A rental firm needs an autonomous commercial floor sweeper: a driverless, battery-powered dry sweeper for car parks, factory yards and paved squares. Each unit goes to a new site every few weeks. Site staff teach it a route by steering it by hand, then leave it to work among cars and people. It will be pulled by whatever offers a grip, driven against kerbs and returned dirty.

It must collect sand, leaves, paper and drinks cans (66 mm diameter) without trailing dust. One person must be able to empty it without lifting gear, clean and remove its filter without tools, and change worn brushes on site with hand tools. It must stop before an unguarded drop and, if it dies, be pushed clear. It works outdoors in dry weather and must survive a shower. It travels in the firm's vans, whose load space sets the size limits below.

The maker is a sheet-metal and machining firm. It cannot commit to hardened-steel tools for body-sized parts, and its deburring drum takes only small pieces.

| Need | Target or limit |
|---|---|
| Yearly volume | 300 |
| Swept width | at least 1,000 mm |
| Length × width × height | at most 1,800 × 1,250 × 1,600 mm |
| Empty mass | at most 350 kg |
| Litter carried | 50 kg |
| Travel speed | at least 1.5 m/s |
| Ramp, fully loaded | 10% |
| Turn round without reversing | in a 3 m lane |
| Run time | 3.5 h |
| Supply, to suit the firm's chargers | 48 V |
| Mean electric power | 1,300 W |
| Pull on a hand hold | 300 N |
| Air temperature | 0 to 40 °C |
| Safety standard | IEC 63327 |

---

I start with the loaded machine on the ramp. I expect 290 kg empty, so 340 kg with litter, or 3,335 N. A 10% ramp takes 332 N and rolling at 2% takes 67 N, about 400 N in all. A 250 mm wheel at 127 rpm runs at 1.66 m/s, and 60 N m on it gives 480 N. One geared wheel motor can therefore drive the machine, as long as the brushes add no more than 80 N.

**Where the litter goes decides where the drive goes**

The hopper is the largest thing aboard and must come out at the back, so it belongs between the rear wheels. I consider two driven rear wheels with a castor in front. A wheel motor with gear and brake is about 115 mm wide against 75 mm for a plain wheel. Two of them would take 80 mm from a hopper 568 mm wide, a seventh of its volume. I choose one front wheel that both drives and steers, 820 mm ahead of plain rear wheels.

A hopper ahead of the broom would need no over-throw. But only 695 mm lies between the front tyre and the rear axle, and the broom tunnel takes 300 mm of that. The hopper goes behind, and the broom turns against the travel, carries litter up a hood and throws it over itself.

Steering 80 degrees each way puts the turning centre 145 mm off the centreline (820 / tan 80°). The front corner then sweeps a radius of about 1,240 mm, a circle of 2.48 m.

**Brushes that must follow a bad floor**

The broom is 280 mm across and 580 mm long. Two 470 mm side brushes, 640 mm apart, widen the path to 1,110 mm and push litter inward. The hood ends 85 mm above the floor, so a can passes below it and parts a fingered rubber flap.

An 800 W motor drives the broom through a 16:88 toothed belt: 13.4 N m at 545 rpm, with 191 N of belt pull at the large pulley's 70 mm radius. The motor rides on the swing arm, so the belt keeps its length as the broom lifts.

If the lift actuator held the broom rigidly, every bump would load its screw. Its pin therefore works in a slot that gives 40 mm of free rise, and the broom rests on the floor by its own weight. Lifting 25 kg, my estimate for the whole unit, takes at most 245 × 219 / 147 = 365 N, with the broom fully raised, of the actuator's 1,500 N.

The side brushes lift the same way. On a single 118 mm arm, 40 mm of lift would tip a brush by 20 degrees, so each hangs on a parallelogram that keeps its 3 degree tilt.

**Steering and wheels**

I allow half the loaded weight, 1,670 N, on the front wheel. Turning it at rest needs about 0.8 × 1,670 × 0.076 / 4 = 25 N m, plus some for the length of the contact patch. A 200 W servo with a 50:1 gearbox and a 3:1 spur pair is limited to 40 N m, 90 N m at peak. At peak the teeth carry 90 / 0.060 = 1,500 N.

The kingpin runs in two taper roller bearings. Its top end also centres the servo bracket, so two holes in one flat of that bracket set the gears' centre distance. Lugs stop the fork at 85 degrees.

The rear stub axles are bolted on after welding and coating, so a bent one can be changed. For 2,000 N over a bump, twice the static wheel load, the 25 mm section sees 2,000 × 36.5 / 1,534 = 48 MPa.

**Stopping short of an edge**

The spring brake holds 96 N m at the wheel, or 768 N. That slows 340 kg at 2.26 m/s², and with 0.1 s of delay the machine stops in about 0.8 m from full speed. Down a 10% ramp it needs about 1.24 m. Two laser sensors under the brow see the floor 1,340 mm ahead of the drive wheel. Full speed is allowed only forward, nearly straight, while both see floor; otherwise the limit is 0.5 m/s. A lidar, a depth camera, ultrasonic heads and a rubber safety edge watch for people and cars.

**Dust, heat and charge**

A 250 W fan on the clean side draws air from the broom tunnel through the hopper and a pleated filter. Its 110 pleats give 110 × 2 × 0.068 × 0.244 = 3.65 m² of cloth. A motor with an eccentric weight shakes the filter clean. The exhaust has its own duct to the left vent, so it doesn't blow dust around the electronics.

The 51.2 V, 100 Ah lithium iron phosphate pack holds 5,120 Wh; 3.5 h at 1,300 W uses 4,550 Wh. The drivers sit under an aluminium cover with a filtered fan. At 40 m³/h the air carries off 13 W per kelvin, so about 125 W of losses warms it by some 10 K.

**What 300 a year allows**

The chassis is laser-cut and bent mild steel in four thicknesses from 1.5 to 7.9 mm, welded with square tube and powder coated. Tabs locate the brush cheeks and steering bridge in the front bulkhead. Long plates that brush a hand get their edges broken on the mill, since the drum won't take them.

Nose, tail, doors, lid and bins are rotomoulded polyethylene. It takes knocks, the tools are simple, and a router opens nose, tail and bins, which are moulded as closed shells. The bumper is formed ABS and comes off without the nose. Two small mast parts are injection moulded; vents and camera bezel are printed in nylon. Pins, axles, hubs and gear blanks are turned. Motors, actuators, slides, bearings, sensors and controls are bought.

**Cables, assembly and service**

The wheel's cable is gripped in the steering bridge and on an arm of the fork, and bows freely above the tyre between them. Loops serve the broom and brushes. Slit entries let leads into the electronics with their plugs on; nose and tail each have one harness plug.

Assembly runs outward from the coated chassis: wheels and steering, broom, side brush links, fan and filter, hopper, battery and electronics, then covers and mast, and the side brushes themselves last. Welded width scatters, so one to five 0.46 mm shims a side set the hopper's slides.

For a new broom, the lower left door opens, one cross bolt releases the idler arm, and three knobs free the cover behind it. Side brushes hang on three screws each. The filter comes out through a hatch held by knobs, once the shaker is unplugged and taken out.

**Check against the brief**

- Swept width: to be tested. The brushes span 1,110 mm, but their tilt lifts the outermost bristles 12 mm; to touch 1,000 mm, the front ones must bend by about 5 mm.
- Size: met, about 1,594 × 1,110 × 1,413 mm over safety edge, grips, side brushes and hand wheel, of 1,800 × 1,250 × 1,600 mm.
- Mass: 290 kg is an estimate; to be weighed. Machines of its class weigh 286 to 320 kg, still inside 350 kg.
- Litter: to be tested. Up to their mouths the four bins hold about 37 litres, which is 50 kg at 1.35 kg per litre: dry sand fits, leaves fill them sooner. The slides are rated for 90 kg. Fully open, 50 kg tips with 300 N m against more than 900 N m from the machine. Sag of the thin tray is to be tested.
- Emptying by one person: to be tested. Two wide bins would weigh about 27 kg each at the full 50 kg, above the 25 kg usually allowed for one person. The hopper therefore holds four narrow ones, at about 50 / 4 + 1.7 = 14.2 kg each if they fill evenly. Brushes and broom gather litter toward the middle, so it is to be tested that the inner two together take no more than 2 × (25 - 1.7) = 46.6 kg of it.
- Speed: met, 1.66 m/s against 1.5 m/s.
- Ramp: to be tested. The motor's 480 N covers the 400 N of the climb, but a broom at full torque adds up to 13.4 / 0.14 = 96 N of drag, which takes it just past its continuous rating, though well within its 130 N m peak. On ramps the broom's driver must therefore hold it to (480 - 400) × 0.14 = 11.2 N m, less what the side brushes' drag takes up. Grip is the other doubt: with 40% of the weight in front it needs a friction of 0.30, or 0.36 with the broom's drag, and more as the slope shifts weight to the rear. If the wheel slips, more of the weight must move forward.
- Stopping at a drop: missed on wet or sandy floors, to be tested on dry ones. Full braking needs a friction of 0.58, so a wet or sandy floor lengthens the stop, and down a 10% ramp only 1.34 - 1.24 = 0.1 m is to spare. This is the price of one driven and braked wheel. Before release, each rear wheel needs a spring brake as well, which the brake knob must free too: with the 768 N shared by load among all three wheels, a friction of 768 / 3,335 = 0.23 is enough at best. Still to be worked out are their place, as only 35 mm lie between side plate and tyre, and a release that frees all three. These brakes may cost the hopper some width, and as braking takes load off the rear wheels, their share of the force is to be tested on wet and sandy floors.
- Turning: met, 2.48 m in a 3 m lane.
- Supply: the main drives and the socket are of the 48 V class, but the pack is 51.2 V nominal; that the firm's chargers suit lithium iron phosphate is to be tested. The firm has yet to name their charging voltage.
- Power and run time: to be tested. Travel, fan and electronics take about 530 W, which leaves 770 W for all brushes. A broom held at full torque would exceed the mean, so its driver must also keep the average draw of all brushes to 770 W. The 3.5 h take 4,550 / 5,120 = 89% of a new pack; what age and cold leave of it must be worked out, and the pack enlarged or the draw cut to suit.
- Cans: to be tested. They have 19 mm of room under the hood, but must then squeeze between hood and broom. The drive wheel may flatten one in the middle of the path first. One that reaches the hopper crosswise must turn or tip past the front edges between the four bins.
- 300 N pull: on the hand wheel it puts 47 MPa in the mast tube. The wheel's spokes, the bought steering unit, the plate that joins the hand wheel's struts to the mast tube, the tail's plastic wall under its handles, and the latch that holds the hopper against a pull on its own handles, are to be tested.
- Filter without tools, and brushes with hand tools: met. Only knobs and a plug hold the filter in, and hexagon keys and a spanner free the brushes.
- Pushing a dead machine: to be tested. Once a knob releases the brake, rolling takes about 70 N on the level, plus the drag of the wheel's gear and of brushes left on the floor.
- Dust, showers, temperature and IEC 63327: to be tested.
- Volume: 300 a year suits these tools. The busiest mould makes 1,200 bins, about five a working day, and a rotomoulding cycle takes under an hour.

Two changes named above are not yet in the model: its rear wheels have no brakes, and nothing limits the broom's torque on ramps or its average draw.

design.py (build123d, millimetres) builds the pieces and their assembly, and ends with product, the parts list, where each made piece names the folder of its shop programs. Part 1 of 6:

FILE: design.py
"""Autonomous floor sweeper. x: its left, y: its rear, z: up; the origin lies on the floor under the rear axle."""
import math
from bisect import bisect
from contextlib import contextmanager
from functools import cache
from itertools import accumulate

from build123d import *


# ---------------------------------------------------------------- covers
HALF = 425  # half the body's width
SILL = 65  # lower edge of doors and tail
WALL, DOOR_WALL, BUMPER_WALL = 5, 4, 3  # rotomoulded shells, double-walled mouldings, formed sheet
SEAM, POOL_R = 4, 2.8  # gap between covers; the melt rounds the inside of a sharp edge
NOSE_BACK, TAIL_FRONT, DOOR_SPLIT = -690, -100, 372
DOOR_FRONT, DOOR_INSIDE, DOOR_BEVEL = -680, 374, 394
NOSE_LAND = 7  # a flat along its top rear edge, on which it stands upside down
SHOULDER = [(-1200, 640), (-1120, 666), (-1048, 692), (-956, 733), (-867, 778), (-783, 823), (-660, 884), (-536, 940), (-401, 992), (-260, 1037), (-153, 1061), (-80, 1070), (10, 1072), (140, 1064), (400, 1030)]  # y, z
TUMBLE, TUMBLE_HIGH, SHOULDER_R = 56, 280, 14  # the flank leans in toward the shoulder
SKIRT_PLAN, WAIST_PLAN = (-1165, 2.4), (-1048, 2.1)  # tip, fullness
SKIRT_CREASE = [(-1170, 244), (-1076, 260), (-997, 280), (-896, 312), (-820, 340), (-670, 372)]
WAIST_CREASE = [(-1052, 378), (-1010, 384), (-949, 399), (-891, 415), (-827, 430), (-670, 460)]
NOSE_HEM = [(-1200, 156), (-1060, 176), (-960, 198), (-880, 215), (-780, 226), (-660, 228)]
HEM_R, HEM_WIDE = 9, 7.5  # the hem turns in behind the bumper
GROOVE_TOP = [(-1090, 524), (-1048, 538), (-1010, 556), (-955, 598), (-902, 656), (-840, 716), (-758, 780), (-705, 818)]
GROOVE_LOW = [(-1090, 476), (-1048, 487), (-1010, 501), (-965, 526), (-905, 566), (-850, 610), (-790, 675), (-705, 775)]
GROOVE_FLOOR, GROOVE_Y = [(456, 588), (856, 385)], (-972, -610)  # the groove's floor is an ellipse: z and half width; tip and centre
WINDOW, WINDOW_Z = (122, 70), 628
GILLS = [(-954, 395, -966, 299), (-929, 401, -936, 310), (-903, 409, -905, 324)]  # front edge, top and bottom: y, z, y, z
GILL_WIDE = 15
PORT, PORT_D = (-772, 603), 56  # flank camera
SCOOP_DEEP, SCOOP_EDGE = 26, 44
SCOOP = [(-640, -20), (-640, 200), (-634, 400), (-606, 514), (-560, 602), (-500, 660), (-399, 738), (-258, 822), (-112, 893), (-50, 920), (5, 928), (55, 904), (105, 845), (145, 780), (156, 720), (142, 640), (112, 490), (104, 340), (104, 150), (104, -20)]
FENDER_R, ARCH_R, ARCH_Y = (165, 340), 140, 6
DIMPLE, DIMPLE_D = (-152, 219), 88  # the lower door's recess; it is pulled open by its lower edge
PULL, PULL_SIZE, PULL_DEEP, DOOR_KNOB_Z = (-162, 778), (92, 30), 4, 748  # the upper door's recess, and the knob at its lower end
KNEE = (-24, 232)  # the rear seam slants from the doors' split to this point in the wheel arch
TAIL_BACK, TAIL_KNEE, TAIL_R = 324, 826, 120  # the back slopes at 45 degrees above the knee
HEEL = [(ARCH_Y, 110), (260, 190)]  # behind the wheel the tail's lower edge rises, to clear ramps: y, z
VENT = [(-36, 903), (10, 922), (52, 900), (140, 782), (148, 728), (116, 716)]
LID_EDGE, LID_TOP = (325, -948), (248, -918)  # half width and tip: lower edge, crease
LID_BACK, LID_FULL = 14, ((2.5, 10), (2.8, 13))
LID_HEM = [(-990, 731), (-867, 796), (-783, 840), (-690, 886), (-536, 945), (-401, 994), (-260, 1039), (-120, 1068), (-30, 1075), (60, 1075)]
LID_CREASE = [(-990, 818), (-915, 846), (-800, 888), (-668, 929), (-537, 969), (-402, 1012), (-262, 1053), (-118, 1083), (-30, 1091), (60, 1091)]
LID_CROWN = [(-990, 2), (-910, 4), (-810, 14), (-690, 21), (-559, 21), (-424, 15), (-285, 7), (-140, 4), (60, 4)]  # the centre panel's rise
LID_UNDER = [(-1000, 714), (-867, 782), (-686, 876), (-625, 880), (-414, 964), (-250, 1018), (-120, 1048), (60, 1048)]
RIDGE = 152
FOOT_Y, FOOT_HALF, FOOT_Z = (-412, 130), 128, (1003, 1148)  # mast foot
MAST_Y = -207
BUMPER_LOW, BUMPER_END = 110, NOSE_BACK - 2
BUMPER_TOP = [(-1200, 187), (-1136, 195), (-1076, 206), (-960, 232), (-878, 250), (-790, 257), (-660, 259)]
BUMPER_RIM = [(0, -1182), (160, -1168), (310, -1134), (414, -1086), (474, -1020), (499, -938), (492, -840), (464, -750), (432, -680)]
BUMPER_BULGE = [(-1200, 131), (-1120, 138), (-1020, 150), (-900, 165), (-660, 180)]
BUMPER_BAND, BUMPER_DRAFT, BUMPER_CORNER = 30, 0.03, 28
EDGE_REACH, EDGE_HIGH, EDGE_LEAD = 18, 20, (250, -1152, 120)  # the bumper's lowest band is a safety edge
BUMPER_BAR, BAR_D, BAR_BEND = [(200, -960, 340), (200, -1128, 126), (0, -1165, 126)], 19.05, 40  # corners of the bar that backs the bumper

BUMPER_SCREWS = [(0, -1165, 177), (172, -1141, 181), (318, -1043, 197), (406, -880, 236), (425, -716, 245)]
SONAR_D = 20  # ultrasonic heads, in pairs: place and the way that they look
NOSE_SONARS = [((x, -1025, 600), (0, -1, 0)) for x in (159, 186)] + [((420, y, z), (1, 0, 0)) for y, z in ((-753, 694), (-753, 667), (-805, 309), (-805, 282))]
TAIL_SONARS = [((425, y, z), (1, 0, 0)) for y, z in ((192, 726), (192, 699), (178, 296), (178, 269))]
REAR_SONARS, REAR_CAMERA_Z = [(335, 269), (335, 296), (287, 573), (287, 600)], 800  # x, z; they watch the mast's shadow
SILL_RIVET, EYE_D = (26, -1028), 46  # beside the nose lidar; the ports of mast and rear camera
NOSE_LIDAR_Y, FOOT_CAMERA_Z, KNOB_Z = -1005, 1094, 764
COWL_R, COWL_FRONT, COWL_LEAN = 34, -362, 33  # the cowl that swells out of the mast foot round its camera
HANDLE_D, HANDLE_SPAN, HANDLE_OUT = 15.875, 124, 62
HINGE_Z = {False: (161, 314), True: (408, 626)}  # lower and upper door
HINGE_LONG, HINGE_REACH, HINGE_LEAF, KNUCKLE = 68, 32, 54, 13
HINGE_PITCH, LEAF_PITCH = 22, 48  # screws of the fixed and the moving leaf
HINGE_X = HALF + 7
LID_HINGE_X, LID_HINGE_Y = 225, LID_BACK + 7
CATCH_Z, STRIKE_Y = {False: 320, True: 770}, -122
LID_BUFFER, LID_CATCH_Y = (250, -730), -655
NOSE_BOLTS = [(360, 390), (360, 520), (352, 660), (310, 770)]  # x, z
TAIL_BOLTS = [(356, z) for z in range(440, 850, 135)]
NOSE_MOUTH = [(406, 200, 0), (406, 256), (378, 296), (345, 324), (345, 620), (285, 740), (285, 845)]  # left half
TAIL_MOUTH = [(376, 30, 0), (376, 340), (340, 390), (340, 880), (329, 960), (329, 1110, 0)]
HOPPER_DOOR, LID_NOTCH = (304, 464), 32
PANEL_Z = 965  # middle of the controls on the sloping back
STOPS_AT, KEY_AT, SCREEN_SCREWS = [(175, 35), (-175, 35)], (175, -45), (150, 75)
SOCKET_AT, LEVER_AT = (-140, -98), (-175, -45)
# ---------------------------------------------------------------- stock and threads
T1, T2, T3, T4 = 1.52, 3.04, 4.76, 7.94  # sheet and plate
BEND_R = {T1: 2, T2: 3.5, T3: 5.5, T4: 10}
TUBE, TUBE_WALL = 25.4, 3  # square tube and angle
PITCH = {3: 0.5, 4: 0.7, 5: 0.8, 6: 1, 8: 1.25}
RING_PRESS, BALL_RING_PRESS = 0.04, 0.015  # interference of taper cups and of ball bearings, all of which lie against shoulders
BARB, RIVET_HEAD = 0.6, 1.5  # what snaps into the covers; the head of a blind rivet nut M6
COVER_NUTS = {5: (7, 16, 7), 6: (9, 18, 8)}  # countersunk rivet nuts for plastics: hole, length, length of thread

# ---------------------------------------------------------------- chassis
BRUSH_ROOM = 116  # the raised side brushes pass under this height
BAY, PLATE_LOW, DECK, PLATE_END, DECK_END = 305, 62, 400, 290, 314
SIDE, DECK_TOP = BAY + T3, DECK + T2
FRONT, REAR = NOSE_BACK + T2, TAIL_FRONT - T2  # inner faces of the bulkheads
POST_Y, POST_TOP, POST_PLUG = REAR - TUBE / 2, 970, (3, 13, 1.6)  # the plug's head, depth and wall
SHELF_Z, RAIL_X = 658.5, SIDE - TUBE / 2
RAIL_SLOPE = 13
CATCH_Y, CATCH_GAP = POST_Y, DOOR_INSIDE - SIDE - TUBE
BRACE_LONG, STRUT_LUG = 170, (19.05, 11)
HINGE_THICK, DOOR_OPEN = DOOR_FRONT - FRONT, {False: 100, True: 194}
HINGE_Y, HINGE_COLLAR = DOOR_FRONT - HINGE_THICK / 2, 1.6
STRUT_X, STRUT_FOOT_Y = SIDE - TUBE - STRUT_LUG[1] - 5, (-232, -192)  # the gas spring's plane; its bracket's screws in the lid
STRUT_Y, STRUT_LONG, STRUT_STROKE, LID_OPEN = -440, 365, 150, 36
TAB, TAB_PLAY, CHEEK_TABS, BRIDGE_TAB_X = 24, 0.3, (230, 500), 200  # tabs locate cheeks and bridge in the front bulkhead
BRAKE_KNOB = (-296, 620)  # behind the upper right door: x, z
ISOLATOR_AT = (-240, 615)  # under the shelf tube, behind the upper left door: y, z

# ---------------------------------------------------------------- wheels and steering
WHEEL_R, RIM_R, TYRE_X = 125, 88, (345, 420)
WHEEL_BEARINGS = (346, 384)  # two 6205
AXLE_PILOT, AXLE_CIRCLE = (30, 4), 56  # the stub axles are centred in the side plates and bolted on
STEER_Y, STEER_RANGE = -820, 80
FORK_HALF, CROWN_TOP, BRIDGE_Z, BRIDGE_HALF, BRIDGE_FRONT = 62, 272, 300, 285, -920
BRIDGE_TOP, BRUSH_GROMMET, WHEEL_GROMMET = BRIDGE_Z + T4, (228, -770), (-200, STEER_Y)
WHEEL_CABLE, BOWDEN = 10, 5  # both rise beside the wheel, and bow freely only above the tyre
BUSH_WAYS, CLIP_X = {WHEEL_CABLE: 5, BOWDEN: -7}, {WHEEL_CABLE: -130, BOWDEN: -112}  # where bridge and fork grip them
CLIP_Z, CLIP_WALL, CLIP_REACH, BOW_Z = 218, 2.3, 13, 2 * WHEEL_R + 10
HOUSING_Z, GEAR_Z, SERVO_Z = 286, 369.25, 420
MODULE, GEAR_TEETH, PINION_TEETH, BACKLASH = 2, 60, 20, 0.15
GEAR_FACE, PINION_FACE = (6, 22), (0, 18)
PINION_X = MODULE * (GEAR_TEETH + PINION_TEETH) / 2
CROWN_CIRCLE, HOUSING_CIRCLE, SERVO_CIRCLE = 62, 94, 52
SERVO_FEET = [(x, STEER_Y + y) for x in (-113, 158) for y in (-25, 25)]
LUG_D, LUG_R, LUG_ANGLE = 15.875, 97, 97  # the lugs stop the fork at 85 degrees
AXLE_D, AXLE_FLATS, AXLE_END, GEAR_ROOM = 30, 18, FORK_HALF + 36, 68

# ---------------------------------------------------------------- floor sensors
# Loaded, the brake stops the machine in 800 from 1.66 m/s, and in 120 from 0.5 m/s. The safety relay allows more than 0.5 m/s only
# forward, with the wheel within 10 degrees of straight, while both far sensors see the floor. Each other sensor stops the travel toward it.
FAR_SENSOR, FAR_SENSOR_D, FAR_SENSOR_LOOK = (95, -967, 556), 25, 25  # under the brow; they see the floor 1340 ahead of the drive wheel
FLOOR_SENSOR, FLOOR_SENSOR_EARS, FLOOR_SENSOR_LOOK = (95, 344), 22, 40  # x, z; 400 ahead of the drive wheel
SIDE_SENSOR, SIDE_SENSOR_LOOK, SIDE_SENSOR_SIZE = (362, 146), 30, (34, 20, 12)  # x, z; 700 ahead of the rear tyres and 190 outside them
REAR_SENSOR, REAR_SENSOR_TURN = (240, 200), 35  # y, z; 380 behind the rear tyres and 100 outside them
BLOCK_SCREWS = [(12.7, 0), (-12.7, 0)]  # block sensors have two holes 25.4 apart

# ---------------------------------------------------------------- roller broom
# It turns against the travel, carries litter up the hood and throws it over itself into the hopper.
BROOM_R, BROOM_HALF = 140, 290
BROOM_AT, PIVOT_AT, MOTOR_AT, LIFT_AT = (-372, BROOM_R), (-590, 170), (-584, 325), (-395, 318)  # y, z
BROOM_SWING, BROOM_RAM_Y = (-11, 1, 13.5), -420  # room for the arm, from worn bristles to lifted
LUG_SEAT = (-368, -318, 345, DECK)
ARM_X = 318
ARM_OUT = ARM_X + T4
SHAFT_D, CARTRIDGE_X, CARTRIDGE_CIRCLE, MOTOR_CIRCLE = 19.05, 299, 72, 70
STUB_X, BELT_X, BELT_WIDE, BELT_PITCH, PULLEY_TEETH = 256, 348, 20, 5, (16, 88)  # HTD 5M
BELT_SPAN, BELT_SET = math.dist(BROOM_AT, MOTOR_AT), 2  # the motor slides so far each way to tension the belt
GUARD_WALL, GUARD_DEEP, GUARD_POSTS = 2.5, 40, (95, 195)
GUARD_R, GUARD_BACK_SCREWS = (78.5, 49.5), [(u, v) for u in (-30, 30) for v in (58, 215)]
SLOT_SEAL, SLOT_SEAL_RIM, SLOT_SEAL_T, SLOT_SEAL_SEAT = (-416, -336, 64, 226), (16, 8), 13, 5  # frames the slot in which the broom's bearing swings
BRISTLES_T, BRISTLES_ROOT, BRISTLES_X = 1.5, 2, CARTRIDGE_X - 1.5  # its bristles close round the stub's neck, between the broom and the bearing
SLOT_SEAL_SCREWS = [(y, z) for y in (SLOT_SEAL[0] - 8, SLOT_SEAL[1] + 8) for z in (80, 210)]
COVER_SCREWS = [(-208, 215), (-462, 305), (-618, 110)]
HOOD_Y, HOOD_LOW, LIP_Y = -525, 85, -224  # a can passes under the hood
FLAP_Z, LITTER_FLAP_Z, LITTER_FLAP_T, LITTER_GAP, LITTER_FINGERS = 75, 98, 1.5, 15, 20
SKIRT_Y, SKIRT_T, SKIRT_Z, SKIRT_LOW = (-640, -195), 3, 48, 3
SKIRT_LONG, FLAP_LONG = SKIRT_Y[1] - SKIRT_Y[0], 2 * BAY - 10

# ---------------------------------------------------------------- side brushes
BRUSH_X, BRUSH_Y, BRUSH_R, BRUSH_TILT = 320, -890, 235, 3
DISC_Z, CARRIER_Z = (92, 108), 134  # above the bristles' tips
BRUSH_CIRCLE, GEARBOX_CIRCLE = 90, 104  # three M6 in the hub; the gearmotor's 90 mm face
LINK_FRAME_Y, LINK_CARRIER_Y, LINK_Z, LINK_DROP, LINK_BAR = -714, -829, (203, 253), 25, (19.05, 25.4)
LINK_LONG = math.hypot(LINK_FRAME_Y - LINK_CARRIER_Y, LINK_DROP)
CHEEK_GAP, BRUSH_EYE, BRUSH_RAM_Y = 22.2, (LINK_CARRIER_Y, 305), -775  # a bushed link has 1 of end play between the welded and coated cheeks
RAM_SHORT, RAM_STROKE, BROOM_WEAR, BRUSH_WEAR = 205, 40, 40, 30  # the stroke that lifts, and the strokes that follow the bristles' wear
FLOAT = 40  # broom and brushes hang on their lifts in slots, and ride the floor by their own weight

# ---------------------------------------------------------------- hopper, filter, fan
FOAM, FOAM_SET = 10, 7  # gaskets of soft foam, free and squeezed
SLIDE, SLIDE_TRAVEL, SLIDE_Z, SLIDE_SCREWS = (500, 54, 19.5), 560, 250, (-175, -70, 150, 265)  # the hopper is a drawer; its slides want 19.2 to 19.8 of side space
SHIM_T, SHIMS = 0.46, 3  # one to five a side take up the coats, and the scatter of chassis and tray
SLIDE_Y = PLATE_END - SLIDE[0] / 2
BIN_HALF, BIN_X, BIN_Y, BIN_TOP, BIN_RIM, BIN_POST = 68.5, (69.5, 208.5), (-209, 314), 386, 22, 10  # four bins lift out of it, each light enough for one person; narrow posts beside their mouths let cans in
HOPPER_HALF, HOPPER_FRONT, HOPPER_Z = BAY - SHIMS * SHIM_T - SLIDE[2], LIP_Y + T2 + FOAM_SET, (72, 393)
MOUTH = (268, 220)  # half width and sill of the opening into the hopper
SEAL_HALF, SEAL_Y = HOPPER_HALF + 12, (LIP_Y + T2 + FOAM, DECK_END)
HOPPER_BACK = TAIL_BACK - T2
LATCH_Z, LATCH_DEEP, GRIP_AT = 441, TAIL_BACK - DECK_END + T2 + 0.1, (160, 330)
HOPPER_SWITCH_Y, HOPPER_SWITCH_SIZE = 295, (34, 20, 20)  # it senses the latch's tongue, 2 away once the hopper is home and locked
BOX_HALF, BOX_FRONT, BOX_BACK, BOX_TOP, FILTER_SHELF = 262, -80, HOPPER_BACK - FOAM_SET - T2, 754, 530
BOX_REAR = [(BOX_BACK, BOX_TOP), (BOX_BACK, 490), (280, 460), (280, DECK_TOP)]  # it steps in for the hopper's latch
HATCH, HATCH_OPENING, HATCH_Z = (2 * BOX_HALF, 242), (466, 190), 631  # the filter's cover lies flush in the tail's back
FILTER, FILTER_Y, FILTER_POST = (420, 280, 68), 150, 85
PLEATS, PLEAT_PITCH, FILTER_CLOTH = 110, 3.5, 0.5  # 3.6 m2 of cloth
FILTER_Z = FILTER_SHELF + T2 + FOAM_SET
FILTER_SCREWS = [(s * (FILTER[0] / 2 + 6.5), y) for s in (1, -1) for y in (-90, 90)]  # their posts locate it
SHAKER_SCREWS = [(x, y) for x in (-30, 30) for y in (-40, 40)]
COVER_KNOBS = [(x, y) for x in (-248, 248) for y in (-72, 72)]
HATCH_SWITCH_X, SHAKER_SOCKET = -248, (-160, 250)  # the switch senses the filter's cover; the socket hangs just inside the hatch
FAN_AT, FAN_EARS, BOX_GROMMET = (170, 26, BOX_TOP), [(-60, 104), (-98, -69), (72, -90)], (-150, 688)
OUTLET_X, OUTLET, OUTLET_SCREWS = 112, (39, 103, 7, 63), [(48, 72), (94, -6)]  # the blower's outlet flange
SPOUT_X, SLEEVE_X = (314, 328), (316, HALF - SCOOP_DEEP - WALL - 5)  # the exhaust duct ends in a sleeve that the left vent brings with it
DUCT_X, DUCT_WALL, SLEEVE_TAPER = FAN_AT[0] + OUTLET_X + 3, 2, 0.05

# ---------------------------------------------------------------- electrics and mast
BATTERY, BATTERY_Y, STRAP_Y, STRAP_X = (520, 240, 220), -540, (-610, -470), 280
TRAY_Y, TRAY_Z = (-660, -150), SHELF_Z + TUBE + RIVET_HEAD + T3  # the drivers' plate
TRAY_SCREWS = [(s * RAIL_X, y) for s in (1, -1) for y in (-540, -190)]
UNITS = {"Motor driver": ((150, 90, 42), [(-163, -575), (-163, -475), (-163, -375)]), "Brush driver": ((120, 80, 36), [(-163, -280)]),
         "Contactor": ((46, 56, 64), [(-19, -597), (-19, -531)]), "Precharge resistor": ((50, 24, 18), [(-19, -488)]), "Main fuse": ((36, 70, 34), [(-19, -439)]),
         "Converter": ((80, 130, 44), [(-19, -298)]), "Fuse box": ((60, 40, 34), [(-19, -210)]), "Distributor": ((150, 70, 40), [(160, -360)]),
         "Computer": ((190, 140, 60), [(144, -552)]), "Router": ((90, 66, 30), [(194, -440)]), "Safety relay": ((96, 70, 46), [(74, -440)]),
         "Inertial sensor": ((40, 40, 20), [(-215, -213)]), "Motor relay": ((36, 30, 30), [(-115, -218)])}  # size and places on that plate
TRAY_GROMMETS, DECK_GROMMETS = [(-19, -384), (44, -382)], [(-60, -674)]
BOARD, BOARD_AT, BOARD_HOLES = (160, 100, 1.6), (165, -262), [(x, y) for x in (-74, 74) for y in (-44, 44)]
CASE_HALF, CASE_HIGH, CASE_Y, CASE_EAVES = 254, 114, (-647, -169), 10  # a cover and two walls shut the electrics in
CASE_SCREWS, WALL_SCREWS = [(s * (CASE_HALF + 12), y) for s in (1, -1) for y in (-590, -260)], [(-120, 12), (120, 12)]
ENTRY, ENTRY_X, ENTRY_Z, ENTRY_WAYS = (112, 34), (-160, 88), 86, [(u, v) for u in range(-42, 43, 21) for v in (-8, 8)]  # every plug passes the walls' windows
HARNESS_AT, HARNESS_PLUG, HARNESS_WINDOW = (-20, ENTRY_Z), (73, 43), (60, 35)  # one plug for the nose and one for the tail, of size 10B
HARNESS_SCREWS = [(u, v) for u in (-41.5, 41.5) for v in (-16, 16)]
SOCKET_HIGH, PLUG_HIGH, PLUG_ENTERS = 26, 38, 12
AIR_AT, AIR_SIZE, AIR_HOLE, AIR_CIRCLE = (200, 60), 92, 86, 82.5 * math.sqrt(2)  # a 92 fan blows in at the rear right, and out at the front left
BATTERY_SOCKET, BATTERY_PLUG = (195, 150), (82, 36)  # on its rear face, just inside the upper left door: x, z
CHARGE_CABLE = 10  # two cores of 6 mm2 and the pilot
NECK_Y, MAST_D, MAST_SQUARE = POST_Y, 38.1, 100
MAST_BASE = POST_TOP + T4
MAST_TOP = FOOT_Z[1] - BUMPER_WALL - T3
HEAD_WALL, HEAD_DRAFT, SEAT_WALL = 3, 1.5, 3.7  # the mast's two mouldings
HEAD_FILLET = HEAD_WALL / 2  # the neck's inside corners
HEAD_SCREWS = [(s * x, y) for s in (1, -1) for x, y in ((29, -238), (43, -150))]
TOWER_HALF, TOWER_Y, TOWER_TOP, STEP_Y = 45, (MAST_Y + 55, -29.5), 1302, -122
CAP_SCREWS, SENSOR_HOLE = [(18, -134), (-18, -134)], 49
LIDAR_D, LIDAR_Z, CAP_D, CAP_TOP, BEACON_LEAD = 103, (1158, 1230), 128, 1253, 30
LIDAR_PINS, NECK_DECK = 88.9, LIDAR_Z[0] - 0.5  # the lidar stands on the steel mast, located by a dowel and clocked by a diamond pin
LIDAR_PIN, DIAMOND_TIP, DIAMOND_LAND, DIAMOND_WIDE = (4, 24), (3.95, 8), 1.2, 3  # the diamond takes 0.17 of error in the pins' distance each way
DIAMOND_SHANK, DIAMOND_PRESS = 3, 0.01  # it is pressed into the mast top up to its shoulder
HAND_WHEEL, HAND_WHEEL_R, HAND_WHEEL_LEAN, COLUMN_GAP = (0, -25, 1289), 140, 55, 40
LIDAR_SHELF, CAMERA_AT, CAMERA_TILT, CAMERA_POST_Y, BEZEL_Y = 472, (0, -994, 662), 20, -900, -1044  # the depth camera looks down at the floor ahead

# ---------------------------------------------------------------- turned pieces: outside and bore as (diameter, up to z); grooves as (diameter, z, width)
KINGPIN = dict(out=[(82, 12), (40, 24), (30, 96.5), (25, 118.5), (20, 143), (15.95, 153)], grooves=[(17.7, 118.5, 3)])  # seats for two 30206, M20 x 1.5, pilot for the servo bracket
STEERING_HOUSING = dict(out=[(76, 4), (112, 14), (76, 82)], bore=[(62 - RING_PRESS, 27.25), (55, 66), (62 - RING_PRESS, 82)])
STEERING_GEAR = dict(out=[(38, GEAR_FACE[0]), (MODULE * (GEAR_TEETH + 2), GEAR_FACE[1])], bore=[(25, GEAR_FACE[1])])
STEERING_PINION = dict(out=[(MODULE * (PINION_TEETH + 2), PINION_FACE[1]), (32, 34)], bore=[(14, 34)])
STUB_AXLE = dict(out=[AXLE_PILOT, (75, 14), (33, WHEEL_BEARINGS[0] - SIDE + AXLE_PILOT[1]), (25, 92), (16, 121)], grooves=[(13, 92, 4)])  # seat for two 6205, M16
WHEEL_SPACER = dict(out=[(31, WHEEL_BEARINGS[1] - WHEEL_BEARINGS[0] - 15)], bore=[(25.2, WHEEL_BEARINGS[1] - WHEEL_BEARINGS[0] - 15)])
AXLE_WASHER = dict(out=[(33, 6)], bore=[(16.5, 6)])
MAGNET_HOLDER = dict(out=[(12, 10)])  # it keeps the encoder's magnet away from the steel
CARTRIDGE = dict(out=[(58, ARM_OUT - CARTRIDGE_X), (86, 36)], bore=[(41, 2), (47, 36)], grooves=[(49.5, 30, 1.85)])  # two 6204, circlip DIN 472
DRIVE_STUB = dict(out=[(30, 34.8), (44, 40), (26, 45), (20, 98)])
IDLER_STUB = dict(out=[(30, 34.8), (44, 40), (26, 45), (20, 72)])
PIVOT_BUSH = dict(out=[(36, 7.7), (25.06, 16)], bore=[(19.2, 16)])
IDLER_HUB = dict(out=[(34, 24)], bore=[(19.08, 24)])  # reamed after welding, 3/4 inch and 0.03 over: it slides off the cross shaft for a broom change
BRUSH_HUB = dict(out=[(40, 8), (106, 16), (34, 32)], bore=[(15, 32)])
CLIP_GROOVE = 32.1  # it leaves the clips room for the scatter of the welded cheeks
LINK_PIN = dict(out=[(15, 3), (9.95, 36)], grooves=[(8, CLIP_GROOVE, 1.1)])  # E-clip DIN 6799
EYE_PIN = dict(out=[(11, 3), (6.2, 34.7)], grooves=[(5, CLIP_GROOVE, 0.8)])
LIDAR_SEAT = dict(out=[(30, 13)], bore=[(10, 13)])
CROSS_BOLT, PINION_SCREW, HOLDER_SEAT, MAGNET_SEAT = 14, PINION_FACE[1] + 8, (12.1, 10), (6.1, 3)
BREAK = 0.5  # lead-in chamfers
KINGPIN_KEY, STUB_KEY, DOG_Z, END_TAP = (8, 7, 20, 107.5), (6, 6, 20, 86), 22, 20  # keys DIN 6885: width, height, length, middle

# ================================================================ modelling aids
X, Y, Z = Vector(1, 0, 0), Vector(0, 1, 0), Vector(0, 0, 1)
CUT, KEEP = Mode.SUBTRACT, Mode.INTERSECT
BASE, TOP = (Align.CENTER, Align.CENTER, Align.MIN), (Align.CENTER, Align.CENTER, Align.MAX)
SIDES = (1, -1)


def level(table, y):
    """The height at y of a smooth line through a table of (y, z)."""
    k = min(max(bisect([p[0] for p in table], y) - 1, 0), len(table) - 2)
    near = [(table[max(i - 1, 0)], table[min(i + 1, len(table) - 1)]) for i in (k, k + 1)]
    p, q = [(b[1] - a[1]) / (b[0] - a[0]) for a, b in near]
    (y0, z0), (y1, z1) = table[k:k + 2]
    h = y1 - y0
    t = (y - y0) / h
    return (1 + 2 * t) * (1 - t) ** 2 * z0 + t * (1 - t) ** 2 * h * p + t * t * (3 - 2 * t) * z1 + t * t * (t - 1) * h * q


def brick(x0, x1, y0, y1, z0, z1):
    return Solid.make_box(abs(x1 - x0), abs(y1 - y0), abs(z1 - z0), Plane((min(x0, x1), min(y0, y1), min(z0, z1))))


def rod(at, way, d, length):
    return Solid.make_cylinder(d / 2, length, Plane(at, z_dir=way))


def figure(points, r=0):
    """A flat polygon with rounded corners; a point's third number is its own radius."""
    face = Face(Wire.make_polygon([(p[0], p[1], 0) for p in points]))
    for p in points:
        if radius := p[2] if len(p) > 2 else r:
            face = face.fillet_2d(radius, [face.vertices().sort_by_distance((p[0], p[1], 0))[0]])
    return face if face.normal_at().Z > 0 else -face


def pane(u0, u1, v0, v1, r=0):
    return figure([(u0, v0), (u1, v0), (u1, v1), (u0, v1)], r)


def centred(length, width, r):
    return pane(-length / 2, length / 2, -width / 2, width / 2, r)


def across(face, x0=-600, x1=600):
    """A side view (y, z) drawn out along x."""
    return Solid.extrude(Plane.YZ.offset(x0) * face, X * (x1 - x0))


def lengthwise(face, y0, y1):
    """A front view (x, z) drawn out along y."""
    return Solid.extrude(Plane.XZ.offset(-y0) * face, Y * (y1 - y0))


def upright(face, z0, z1):
    """A plan (x, y) drawn out along z."""
    return Solid.extrude(Plane.XY.offset(z0) * face, Z * (z1 - z0))


def flowing(points, left=0.0, count=40):
    """A spline through flat points, moved sideways by left."""
    line = Edge.make_spline([Vector(*p) for p in points])
    return Edge.make_spline([line @ (k / count) + Z.cross(line % (k / count)) * left for k in range(count + 1)])


def beside(points, left):
    """A polyline moved sideways, with mitred corners."""
    ways = [(Vector(*b) - Vector(*a)).normalized() for a, b in zip(points, points[1:])]
    return [tuple(Vector(*p) + Z.cross(a + b) * (left / (1 + a.dot(b))))[:2] for p, a, b in zip(points, ways[:1] + ways, ways + ways[-1:])]


def below(table, rise=0.0):
    """All that lies under a line of the side view."""
    line = flowing(table, rise)
    a, b = line @ 0, line @ 1
    return across(Face(Wire([line, *Wire.make_polygon([b, (b.X, -50), (a.X, -50), a], close=False).edges()])))


def plan(half, tip, back, n, m=None, count=16):
    """Evenly spaced points of a nose's outline, from its right end round the tip to its left; n and m say how full it is across and along."""
    turns = [k * math.pi / 4000 for k in range(2001)]
    fine = [(half * math.sin(t) ** (2 / n), back + (tip - back) * abs(math.cos(t)) ** (2 / (m or n))) for t in turns]
    run = [0, *accumulate(math.dist(a, b) for a, b in zip(fine, fine[1:]))]
    spots = [(bisect(run, s := run[-1] * k / count) - 1, s) for k in range(1, count)]
    left = [tuple(u + (v - u) * (s - run[i]) / (run[i + 1] - run[i]) for u, v in zip(fine[i], fine[i + 1])) for i, s in spots] + [(half, back)]
    return [(-x, y) for x, y in left[::-1]] + [(0, tip)] + left


def ring(outline, height, rise=0):
    return [Vector(x, y, rise + (level(height, y) if isinstance(height, list) else height)) for x, y in outline]


def hull(rings, wall=0.0):
    """A solid lofted upward through character lines (points, blend), shut flat below, above and behind; with wall, the room inside it."""
    lines = [points for points, _ in rings]
    rows = [(lines[0], [Z] * len(lines[0]))]
    for under, (crease, blend), over in zip(lines, rings[1:], lines[2:]):
        into = [(b - a).normalized() * blend for a, b in zip(under, crease)]
        out = [(c - b).normalized() * (1.2 * blend) for b, c in zip(crease, over)]
        rows.append(([p - a for p, a in zip(crease, into)], into))
        rows.append(([p + (b - a) / 4 for p, a, b in zip(crease, into, out)], [a + b for a, b in zip(into, out)]))
        rows.append(([p + b for p, b in zip(crease, out)], out))
    rows.append((lines[-1], rows[0][1]))
    wires = []
    for points, ups in rows:
        ways = [points[min(k + 1, len(points) - 1)] - points[max(k - 1, 0)] for k in range(len(points))]
        moved = [p - way.cross(up).normalized() * wall for p, way, up in zip(points, ways, ups)]
        wires.append(Wire([Edge.make_spline(moved, parameters=list(range(len(moved)))), Edge.make_line(moved[-1], moved[0])]))
    bands = [wires[k:k + 2] for k in range(0, len(wires), 3)] + [wires[k:k + 3] for k in range(1, len(wires) - 1, 3)]
    return Solid(Shell([Face(wires[0]), Face(wires[-1]), *(f for band in bands for f in Shell.make_loft(band).faces())])).fix()


def rim(shape, near):
    """The edges round the face that lies nearest to a point."""
    return shape.faces().sort_by_distance(near)[0].edges()


def border(shape, *near):
    """The edges round a patch of such faces."""
    edges = [edge for point in near for edge in rim(shape, point)]
    return [edge for edge in edges if edges.count(edge) == 1]


def strip(points, t):
    """The section of a bent sheet: one face runs through the points, the other lies to their left."""
    other, r = beside(points, t), BEND_R[t]
    turns = [0, *((b[0] - a[0]) * (c[1] - b[1]) - (b[1] - a[1]) * (c[0] - b[0]) for a, b, c in zip(points, points[1:], points[2:])), 0]
    return figure([(*p, turn and r + t * (turn > 0)) for p, turn in zip(points, turns)] + [(*p, turn and r + t * (turn < 0)) for p, turn in zip(other, turns)][::-1])


def lobed(*discs):
    """The outline drawn tight round discs (centre, radius), which are listed counterclockwise."""
    spans = []
    for (a, p), (b, q) in zip(discs, discs[1:] + discs[:1]):
        way = Vector(*b) - Vector(*a)
        out = way.normalized().rotate(Axis.Z, -math.degrees(math.acos((p - q) / way.length)))
        spans.append(Edge.make_line(Vector(*a) + out * p, Vector(*b) + out * q))
    return Face(Wire(spans + [Edge.make_tangent_arc(a @ 1, a % 1, b @ 0) for a, b in zip(spans, spans[1:] + spans[:1])]))


def circled(d, count, at=(0, 0), first=45):
    return [(at[0] + d / 2 * math.cos(a), at[1] + d / 2 * math.sin(a)) for k in range(count) for a in [math.radians(first + 360 * k / count)]]


def both(points):
    return [(s * x, y) for x, y in points for s in SIDES]


def swung(point, about, angle):
    return tuple((Vector(*point) - Vector(*about)).rotate(Axis.Z, angle) + Vector(*about))[:2]


def holes(d, points):
    """Round holes in the open sketch."""
    with Locations(*points):
        Circle(d / 2, mode=CUT)


def bored(d, points, z0, z1):
    """Upright holes in the open part."""
    add([rod((x, y, z0), Z, d, z1 - z0) for x, y in points], mode=CUT)


def disc(d, z0, z1, at=(0, 0)):
    add(rod((*at, z0), Z, d, z1 - z0))


def flat(outline, t, *cuts, on=Plane.XY):
    """A piece cut from sheet. Each cut is a window's outline or (diameter, places)."""
    with BuildPart() as plate:
        with BuildSketch(on):
            add(outline)
            for cut in cuts:
                holes(*cut) if isinstance(cut, tuple) else add(cut, mode=CUT)
        extrude(amount=t)
    return plate.part


def stepped(steps, sign):
    """The line (r, z) of a turned outside (sign 1) or bore (-1), with its standing corners chamfered."""
    line, z0 = [], 0
    for k, (d, z1) in enumerate(steps):
        free = [not 0 <= j < len(steps) or sign * (d - steps[j][0]) > 0 for j in (k - 1, k + 1)]
        line += [(d / 2 - sign * BREAK, z0), (d / 2, z0 + BREAK)] if free[0] else [(d / 2, z0)]
        line += [(d / 2, z1 - BREAK), (d / 2 - sign * BREAK, z1)] if free[1] else [(d / 2, z1)]
        z0 = z1
    return line


def spun(points, r=0):
    """A solid of revolution about z from its section (r, z)."""
    with BuildPart() as piece:
        with BuildSketch(Plane.XZ):
            add(figure(points, r))
        revolve(axis=Axis.Z)
    return piece.part


def turned(out, bore=(), grooves=()):
    with BuildPart() as piece:
        add(spun(stepped(out, 1) + (stepped(bore, -1)[::-1] or [(0, out[-1][1]), (0, 0)])))
        for d, z, width in grooves:
            add(rod((0, 0, z), Z, d, width) if bore else spun([(d / 2, z), (d, z), (d, z + width), (d / 2, z + width)]), mode=CUT)
    return piece.part


def sleeve(bore, d, z0, z1):
    return spun([(bore / 2, z0), (d / 2, z0), (d / 2, z1), (bore / 2, z1)])


# ================================================================ covers
@cache
def nose_form(w=0):
    """The nose's outside, or with w the room inside its wall."""
    skirt, waist = (plan(HALF, tip, DOOR_FRONT, n) for tip, n in (SKIRT_PLAN, WAIST_PLAN))
    brow = plan(HALF - 1.4 * TUMBLE, WAIST_PLAN[0] + 5, DOOR_FRONT, WAIST_PLAN[1])
    lines = [(ring(skirt, 100), 0), (ring(skirt, SKIRT_CREASE), 14), (ring(waist, WAIST_CREASE), 8), (ring(waist, SHOULDER, -TUMBLE_HIGH / 2), TUMBLE_HIGH / 2),
             (ring(brow, SHOULDER, 0.2 * TUMBLE_HIGH), 10), (ring(brow, 1000), 0)]
    with BuildPart() as groove:  # the lidar looks out of it; it sweeps up and runs out on the flank
        top, low = flowing(GROOVE_TOP, w), flowing(GROOVE_LOW, -w)
        add(across(Face(Wire([top, Edge.make_line(top @ 1, low @ 1), low, Edge.make_line(low @ 0, top @ 0)])), -HALF - 15, HALF + 15))
        for z, half in GROOVE_FLOOR:
            with BuildSketch(Plane((0, GROOVE_Y[1], z))):
                Ellipse(half - 1.1 * w, GROOVE_Y[1] - GROOVE_Y[0] - w)
        loft(mode=CUT)
        fillet([e for e in rim(groove.part, (0, GROOVE_Y[0], 555)) if e.bounding_box().size.X > HALF], 6 + w)
    with BuildPart() as form:
        add(hull(lines, w))
        add(brick(-600, 600, NOSE_BACK - w, 0, 0, 1200), mode=CUT)
        add(below(SHOULDER, -w), mode=KEEP)
        fillet(rim(form.part, (0, -850, 800)).sort_by(SortBy.LENGTH)[-1], SHOULDER_R - w)
        add(below(NOSE_HEM, w), mode=CUT)
        add(groove.part, mode=CUT)
        fillet(form.edges().sort_by_distance((0, WAIST_PLAN[0], GROOVE_TOP[1][1] + w))[0], 2 * WALL - 0.93 * w)
        fillet(rim(form.part, (0, *NOSE_HEM[2])).sort_by(SortBy.LENGTH)[-1], HEM_R - w)
        if w:
            fillet(rim(form.part, (0, NOSE_BACK - w, 500)), POOL_R - 1)
        else:
            add(brick(-600, 600, -800, 0, level(SHOULDER, NOSE_BACK - NOSE_LAND), 1200), mode=CUT)
    return form.part


def flank(y, w, top):
    """The body's section at y, carried on above the shoulder's height."""
    knee, lean = top - TUMBLE_HIGH / 2, Vector(-TUMBLE, 0, TUMBLE_HIGH / 2).normalized()
    inward, run = Vector(-lean.Z, 0, lean.X), TUMBLE_HIGH / 2
    corner = Vector(HALF, y, knee)
    left = [Vector(HALF - w, y, 0), corner - Z * run - X * w, corner + (inward - X) * (w / (1 + lean.Z)), corner + lean * (1.2 * run) + inward * w]
    right = [Vector(-p.X, y, p.Z) for p in left]
    sides = [e for p in (left, right) for e in (Edge.make_line(p[0], p[1]), Edge.make_bezier(*p[1:]))]
    return Wire([*sides, Edge.make_line(left[0], right[0]), Edge.make_line(left[3], right[3])])


@cache
def scoop(w=0):
    """The hollow in the left flank, with the fender that swells out of it."""
    slope = SCOOP_EDGE / SCOOP_DEEP
    rims = []
    for x in (HALF - SCOOP_DEEP - w, HALF + 4):
        line = flowing(SCOOP, (x - HALF) * slope + w * math.hypot(1, slope), 90)
        rims.append(Plane.YZ.offset(x) * Wire([line, Edge.make_line(line @ 1, line @ 0)]))
    flare = (FENDER_R[1] - FENDER_R[0]) / SCOOP_DEEP
    with BuildPart() as hollow:
        add(Solid.make_loft(rims, True))
        with Locations(Plane((HALF - SCOOP_DEEP - 2 - w, 0, WHEEL_R), x_dir=-Z, z_dir=X)):
            Cone(FENDER_R[1] + 2 * flare, FENDER_R[0] - 12 * flare, SCOOP_DEEP + 14, align=BASE, mode=CUT)
    return hollow.part


def wheel_arch(w=0):
    r, y = ARCH_R + w, ARCH_Y
    legs = Wire.make_polygon([(y - r, WHEEL_R), (y - r, SILL - 25), (y + r, SILL - 25), (y + r, WHEEL_R)], close=False)
    return Face(Wire([*legs.edges(), Edge.make_three_point_arc((y + r, WHEEL_R), (y, WHEEL_R + r), (y - r, WHEEL_R))]))


def before_seam(shift):
    """All that lies ahead of the seam between doors and tail, moved back by shift."""
    slant = math.atan2(KNEE[0] - TAIL_FRONT, DOOR_SPLIT - KNEE[1])
    y, z = TAIL_FRONT + shift, DOOR_SPLIT + shift * math.tan(slant / 2)
    return across(figure([(-800, 0), (y + z * math.tan(slant), 0), (y, z), (y, 1200), (-800, 1200)]))


@cache
def door_form(upper, w=0):
    stations = [DOOR_FRONT - 20 + 100 * k for k in range(9)]
    with BuildPart() as form:
        if upper:
            add(Solid.make_loft([flank(y, w, level(SHOULDER, y)) for y in stations]))
            add(below(SHOULDER, -w), mode=KEEP)
            fillet([e for e in rim(form.part, (0, -400, 1010)) if e.center().X > 300], SHOULDER_R - w)
            add(brick(LID_EDGE[0] + SEAM + w, 500, DOOR_FRONT + w, 200, DOOR_SPLIT + SEAM / 2 + w, 1200), mode=KEEP)
            (y0, z0), (y1, z1) = SHOULDER[5], SHOULDER[11]
            inside = Plane.XZ.offset(-y0) * figure([(300, 0), (DOOR_INSIDE + w, 0), (DOOR_INSIDE + w, z0 - 190), (LID_EDGE[0] + w, z0 - 50), (300, z0 - 50)])
            add(Solid.extrude(inside, Vector(0, y1 - y0, z1 - z0)), mode=CUT)
            edge = TAIL_FRONT - SEAM - w  # it falls back inward, to swing clear of the tail
            add(upright(figure([(200, -900), (500, -900), (500, edge), (DOOR_BEVEL, edge), (DOOR_INSIDE - 1, edge - 3), (200, edge - 29)]), 0, 1200), mode=KEEP)
        else:
            add(across(figure([(DOOR_FRONT + w, SILL + w, 55 - w), (200, SILL + w), (200, DOOR_SPLIT - SEAM / 2 - w), (DOOR_FRONT + w, DOOR_SPLIT - SEAM / 2 - w)]), DOOR_INSIDE + w, HALF - w))
            add(across(wheel_arch(w)), mode=CUT)
            add(before_seam(-SEAM - w).rotate(Axis((HALF, TAIL_FRONT, 0), Z), 3), mode=KEEP)
        add(scoop(w), mode=CUT)
        if upper:
            for x, less in ((HALF - SCOOP_DEEP - PULL_DEEP - w, 5 - 0.45 * w), (HALF - SCOOP_DEEP + 6 - w, -7 - 0.45 * w)):
                with BuildSketch(Plane.YZ.offset(x)), Locations(PULL):
                    SlotOverall(PULL_SIZE[0] - 2 * less, PULL_SIZE[1] - 2 * less, rotation=90)
            loft(mode=CUT)
        else:
            with Locations(Plane((HALF - 17 + DIMPLE_D, *DIMPLE), x_dir=X, z_dir=Z)):
                Sphere(DIMPLE_D + w, mode=CUT)
    return form.part


@cache
def tail_form(w=0):
    with BuildPart() as form:
        add(Solid.extrude(Face(flank(TAIL_FRONT - 20, w, level(SHOULDER, TAIL_FRONT))), Y * 600))
        back, knee = TAIL_BACK - w, TAIL_KNEE - w * math.tan(math.pi / 8)
        add(across(figure([(-300, -20), (back, -20), (back, knee, 170 - w), (back - 330, knee + 330), (-300, knee + 330)])), mode=KEEP)
        corner = [e for e in form.edges() if abs(e.center().X) > 300 and e.bounding_box().min.Y > 0]
        fillet(corner, TAIL_R - w)
        add(below(SHOULDER, -w), mode=KEEP)
        fillet([e for e in rim(form.part, (0, -30, 1080)) if e.center().Y > TAIL_FRONT - 15], SHOULDER_R - w)
        add(brick(-600, 600, -300, 400, -50, SILL + w), mode=CUT)
        add(before_seam(w), mode=CUT)
        add(scoop(w), mode=CUT)
        add(scoop(w).mirror(Plane.YZ), mode=CUT)
        if w:
            fillet(border(form.part, (0, TAIL_FRONT, 700), (0, *KNEE), (0, 200, SILL)), POOL_R + 1.2)
    return form.part


@cache
def lid_form(w=0):
    edge, crease = (plan(*size, LID_BACK + 20, *full, count=26) for size, full in zip((LID_EDGE, LID_TOP), LID_FULL))
    tuck = [(x, y + 32 * (min(y - NOSE_BACK, 0) / (LID_EDGE[1] - NOSE_BACK)) ** 1.2) for x, y in edge]  # its lip turns under
    low, high = ring(edge, LID_HEM), ring(crease, LID_CREASE)
    past = [b + (b - a) * 0.7 for a, b in zip(low, high)]
    sections = []
    for y in range(-985, 60, 80):
        z, rise = level(LID_CREASE, y), level(LID_CROWN, y)
        z -= w * math.hypot(1, level(LID_CREASE, y + 1) - z)
        left = [Vector(360, y, 600), Vector(360, y, z - 0.25 * rise), Vector(RIDGE + 14, y, z + 0.25 * rise), Vector(RIDGE, y, z + 0.55 * rise)]
        right = [Vector(-p.X, y, p.Z) for p in left]
        sections.append(Wire([*Wire.make_polygon(right[::-1] + left, close=False).edges(), Edge.make_three_point_arc(left[3], (0, y, z + 1.3 * rise), right[3])]))
    with BuildPart() as form:
        add(hull([(ring(tuck, 620), 0), (ring(tuck, LID_HEM, -60), 5), (low, 7), (past, 5), ([Vector(p.X, p.Y, 1200) for p in past], 0)], w))
        add(Solid.make_loft(sections), mode=KEEP)
        add(across(figure([*beside(LID_UNDER, w), (60, 500), (-1000, 500)])), mode=CUT)
        add(brick(-400, 400, LID_BACK - w, 200, 900, 1300), mode=CUT)
        add(upright(foot_plan(SEAM + w), 900, 1300), mode=CUT)
        if w:
            fillet(form.edges().sort_by_distance((0, FOOT_Y[0], FOOT_Z[0] + 30))[0], POOL_R / 3)
    return form.part


def foot_plan(more=0, front=0, back=0):
    half = FOOT_HALF + more
    return figure([(-half, FOOT_Y[0] - more + front, half - 2), (half, FOOT_Y[0] - more + front, half - 2), (half, FOOT_Y[1] + more - back), (-half, FOOT_Y[1] + more - back)], half - 35)


def camera_cowl(w):
    face = Plane((0, COWL_FRONT, FOOT_CAMERA_Z), z_dir=Y.rotate(Axis.X, -COWL_LEAN)).offset(w)
    with BuildPart() as cowl:
        add(lengthwise(lobed(((0, FOOT_CAMERA_Z), COWL_R - w), ((0, FOOT_Z[0]), COWL_R + 8 - w)), FOOT_Y[0] - 20, MAST_Y))
        split(bisect_by=face)
        fillet(rim(cowl.part, face.origin), 8 - w)
        split(bisect_by=Plane.XY.offset(FOOT_Z[0] + 25))
    return cowl.part


@cache
def foot_form(w=0):
    back, (z0, z1) = FOOT_Y[1], FOOT_Z
    with BuildPart() as form:
        loft([Plane.XY.offset(z) * foot_plan(less - w, front) for z, less, front in ((z0 - 10 - w, 0, 0), (z0 + 32 - w / 3, -2, 0), (z1 + 10, -58 - 0.1 * w, 80 + 0.4 * w))], ruled=True)
        roof = beside([(-500, z1), (back - 100, z1), (back + 50, z1 - 108)], -w)
        add(across(figure([roof[0], (*roof[1], 170 - w), roof[2], (back + 50, 900), (-500, 900)])), mode=KEEP)
        fillet([e for e in rim(form.part, (0, MAST_Y, z1)) if e.center().Y < MAST_Y], 8 - w)
        plain, cowl = form.part, camera_cowl(w)
        add(cowl)
        fillet(new_edges(plain, cowl, combined=form.part), 3 + w)
    return form.part


def spot(form, near, way):
    """The plane that touches a cover's outside where a line through near, along way, comes out."""
    point, normal = min(form.find_intersection_points(Axis(near, way)), key=lambda hit: (hit[0] - Vector(near)).length)
    return Plane(point, z_dir=normal if normal.dot(Vector(way)) > 0 else -normal)


def paired(planes):
    """Planes on the left side, and their mirror images on the right."""
    return planes + [Plane((-p.origin.X, p.origin.Y, p.origin.Z), z_dir=(-p.z_dir.X, p.z_dir.Y, p.z_dir.Z)) for p in planes if p.origin.X > 1]


def whole(half, r):
    """A symmetric outline from its left half."""
    return figure([*half, *((-p[0], *p[1:]) for p in half[::-1])], r)


def sunk(planes, d, depth=12):
    return [rod(p.origin + p.z_dir * 3, -p.z_dir, d, depth + 3) for p in planes]


def nut_seats(planes, d):
    """Countersunk holes for the covers' rivet nuts."""
    r = COVER_NUTS[d][0] / 2
    seat = spun([(0, -8), (r, -8), (r, -RIVET_HEAD), (r + RIVET_HEAD + 1, 1), (0, 1)])
    return [seat.moved(p.location) for p in planes]


PANEL = Plane((0, TAIL_BACK + TAIL_KNEE - PANEL_Z, PANEL_Z), x_dir=-X, z_dir=Y + Z)


def on_panel(u, v):
    return Plane(PANEL.from_local_coords((u, v)), x_dir=PANEL.x_dir, z_dir=PANEL.z_dir)

@cache
def nose_spots():
    form, look = nose_form(), -Y.rotate(Axis.X, FAR_SENSOR_LOOK)
    return {"sonars": paired([spot(form, *s) for s in NOSE_SONARS]),
            "bumper": [Plane(spot(form, p.origin, p.z_dir).origin - p.z_dir * 0.1, z_dir=p.z_dir) for p in bumper_spots()],
            "buffers": paired([spot(form, (*LID_BUFFER, 850), Z)]),
            "rivets": paired([spot(form, (*SILL_RIVET, LIDAR_SHELF), Z)]),
            "bolts": paired([Plane((x, NOSE_BACK, z), z_dir=Y) for x, z in NOSE_BOLTS]),
            "sensors": paired([Plane(spot(form, FAR_SENSOR, look).origin, z_dir=look)]),
            "heads": paired([Plane((HINGE_X - HINGE_REACH, NOSE_BACK, z + s * HINGE_PITCH / 2), z_dir=Y) for z in (HINGE_Z[False][1], *HINGE_Z[True]) for s in SIDES])}


@cache
def nose_windows():
    edge = [Vector(*p) for p in plan(HALF - HEM_WIDE, SKIRT_PLAN[0] + HEM_WIDE, DOOR_FRONT, SKIRT_PLAN[1])]
    shut = Wire.make_polygon([edge[-1], edge[-1] + Y * 20, edge[0] + Y * 20, edge[0]], close=False)
    return {"floor": Face(Wire([Edge.make_spline(edge), *shut.edges()])), "back": whole(NOSE_MOUTH, 20), "top": pane(-200, 200, -870, -730, 50),
            "front": pane(-WINDOW[0] / 2, WINDOW[0] / 2, WINDOW_Z - WINDOW[1] / 2, WINDOW_Z + WINDOW[1] / 2, 16),
            "gills": [figure([(y0, z0), (y1, z1), (y1 + GILL_WIDE, z1 + 5), (y0 + GILL_WIDE, z0 + 3)], 5) for y0, z0, y1, z1 in GILLS],
            "port": Pos(*PORT) * Face(Wire.make_circle(PORT_D / 2))}


@cache
def make_nose():
    windows, spots = nose_windows(), nose_spots()
    with BuildPart() as nose:
        add(nose_form())
        add(nose_form(WALL), mode=CUT)
        add(nut_seats(spots["bumper"], 5) + nut_seats(spots["bolts"], 6), mode=CUT)
        add([upright(windows["floor"], 100, NOSE_HEM[-1][1] + 12) + lengthwise(windows["back"], NOSE_BACK - 8, NOSE_BACK + 5), upright(windows["top"], 740, 900),
             lengthwise(windows["front"], -1060, -1030), rod((0, NOSE_LIDAR_Y, 470), Z, 50, 55),
             *(across(gill, s * 270, s * 440) for gill in windows["gills"] for s in SIDES), *(across(windows["port"], s * 385, s * 440) for s in SIDES),
             *sunk(spots["sonars"], SONAR_D), *sunk(spots["buffers"], 7), *sunk(spots["rivets"], 4), *sunk(spots["heads"], 13)], mode=CUT)
        add(sunk([p.offset(7) for p in spots["sensors"]], FAR_SENSOR_D, 22), mode=CUT)
    return nose.part


def door_spots(upper):
    """Where the rivet nuts for hinges, knob and strike sit in a left door."""
    hinges = [Plane((HINGE_X - HINGE_REACH, DOOR_FRONT, z + s * LEAF_PITCH / 2), z_dir=-Y) for z in HINGE_Z[upper] for s in SIDES]
    knob = [Plane((HALF - SCOOP_DEEP - PULL_DEEP, PULL[0], DOOR_KNOB_Z), z_dir=X)] if upper else []
    return hinges + knob + [Plane((DOOR_INSIDE, STRIKE_Y, CATCH_Z[upper]), z_dir=-X)]


@cache
def door(upper):
    with BuildPart() as leaf:
        add(door_form(upper))
        add(door_form(upper, DOOR_WALL), mode=CUT)
        add(nut_seats(door_spots(upper), 5), mode=CUT)
    return leaf.part


def make_upper_door_left():
    return door(True)


def make_lower_door_left():
    return door(False)


def make_upper_door_right():
    return mirror(door(True), Plane.YZ)


def make_lower_door_right():
    return mirror(door(False), Plane.YZ)


@cache
def tail_spots():
    form, splay = tail_form(), Vector(0.55, 1, 1)
    grips = [spot(form, (x, TAIL_BACK + TAIL_KNEE - z - 12, z), splay) for x, z in ((312, 1005), (334, 920))]
    along = (grips[1].origin - grips[0].origin).normalized()
    out = grips[0].z_dir + grips[1].z_dir
    out -= along * out.dot(along)
    middle = (grips[0].origin + grips[1].origin) / 2
    handles = [Plane((s * middle.X, middle.Y, middle.Z), x_dir=(s * along.X, along.Y, along.Z), z_dir=(s * out.X, out.Y, out.Z)) for s in SIDES]
    return {"sonars": paired([Plane(p, z_dir=way) for p, way in TAIL_SONARS] + [spot(form, (x, TAIL_BACK, z), Y) for x, z in REAR_SONARS]),
            "bolts": paired([Plane((x, TAIL_FRONT, z), z_dir=-Y) for x, z in TAIL_BOLTS]),
            "handles": handles, "feet": [Plane(h.origin + h.x_dir * (s * HANDLE_SPAN / 2), z_dir=h.z_dir) for h in handles for s in SIDES],
            "switches": [on_panel(*p) for p in (*STOPS_AT, KEY_AT, SOCKET_AT, LEVER_AT, (0, 0))],
            "screen": [on_panel(u * SCREEN_SCREWS[0] / 2, v * SCREEN_SCREWS[1] / 2) for u in SIDES for v in SIDES]}


@cache
def tail_windows():
    notch, foot = LID_EDGE[0] + SEAM, FOOT_HALF + SEAM
    hem = HEEL[1][1]
    heel = figure([(ARCH_Y, SILL - 25), (TAIL_BACK + 20, SILL - 25), (TAIL_BACK + 20, hem), (*HEEL[1], 100), HEEL[0]])
    return {"front": whole(TAIL_MOUTH, 20), "arch": (wheel_arch() + heel).face(), "vent": figure(VENT, 9),
            "back": whole([(HALF, 30, 0), (HALF, hem), (HOPPER_DOOR[0], hem), HOPPER_DOOR], 12),
            "hatch": Pos(0, HATCH_Z) * centred(HATCH[0] + 6, HATCH[1] + 6, 13), "port": Pos(0, REAR_CAMERA_Z) * Face(Wire.make_circle(EYE_D / 2)),
            "top": whole([(notch, TAIL_FRONT - 30, 0), (notch, LID_NOTCH), (foot, LID_NOTCH, 3), (foot, FOOT_Y[1] + SEAM, foot - 35)], 8)}
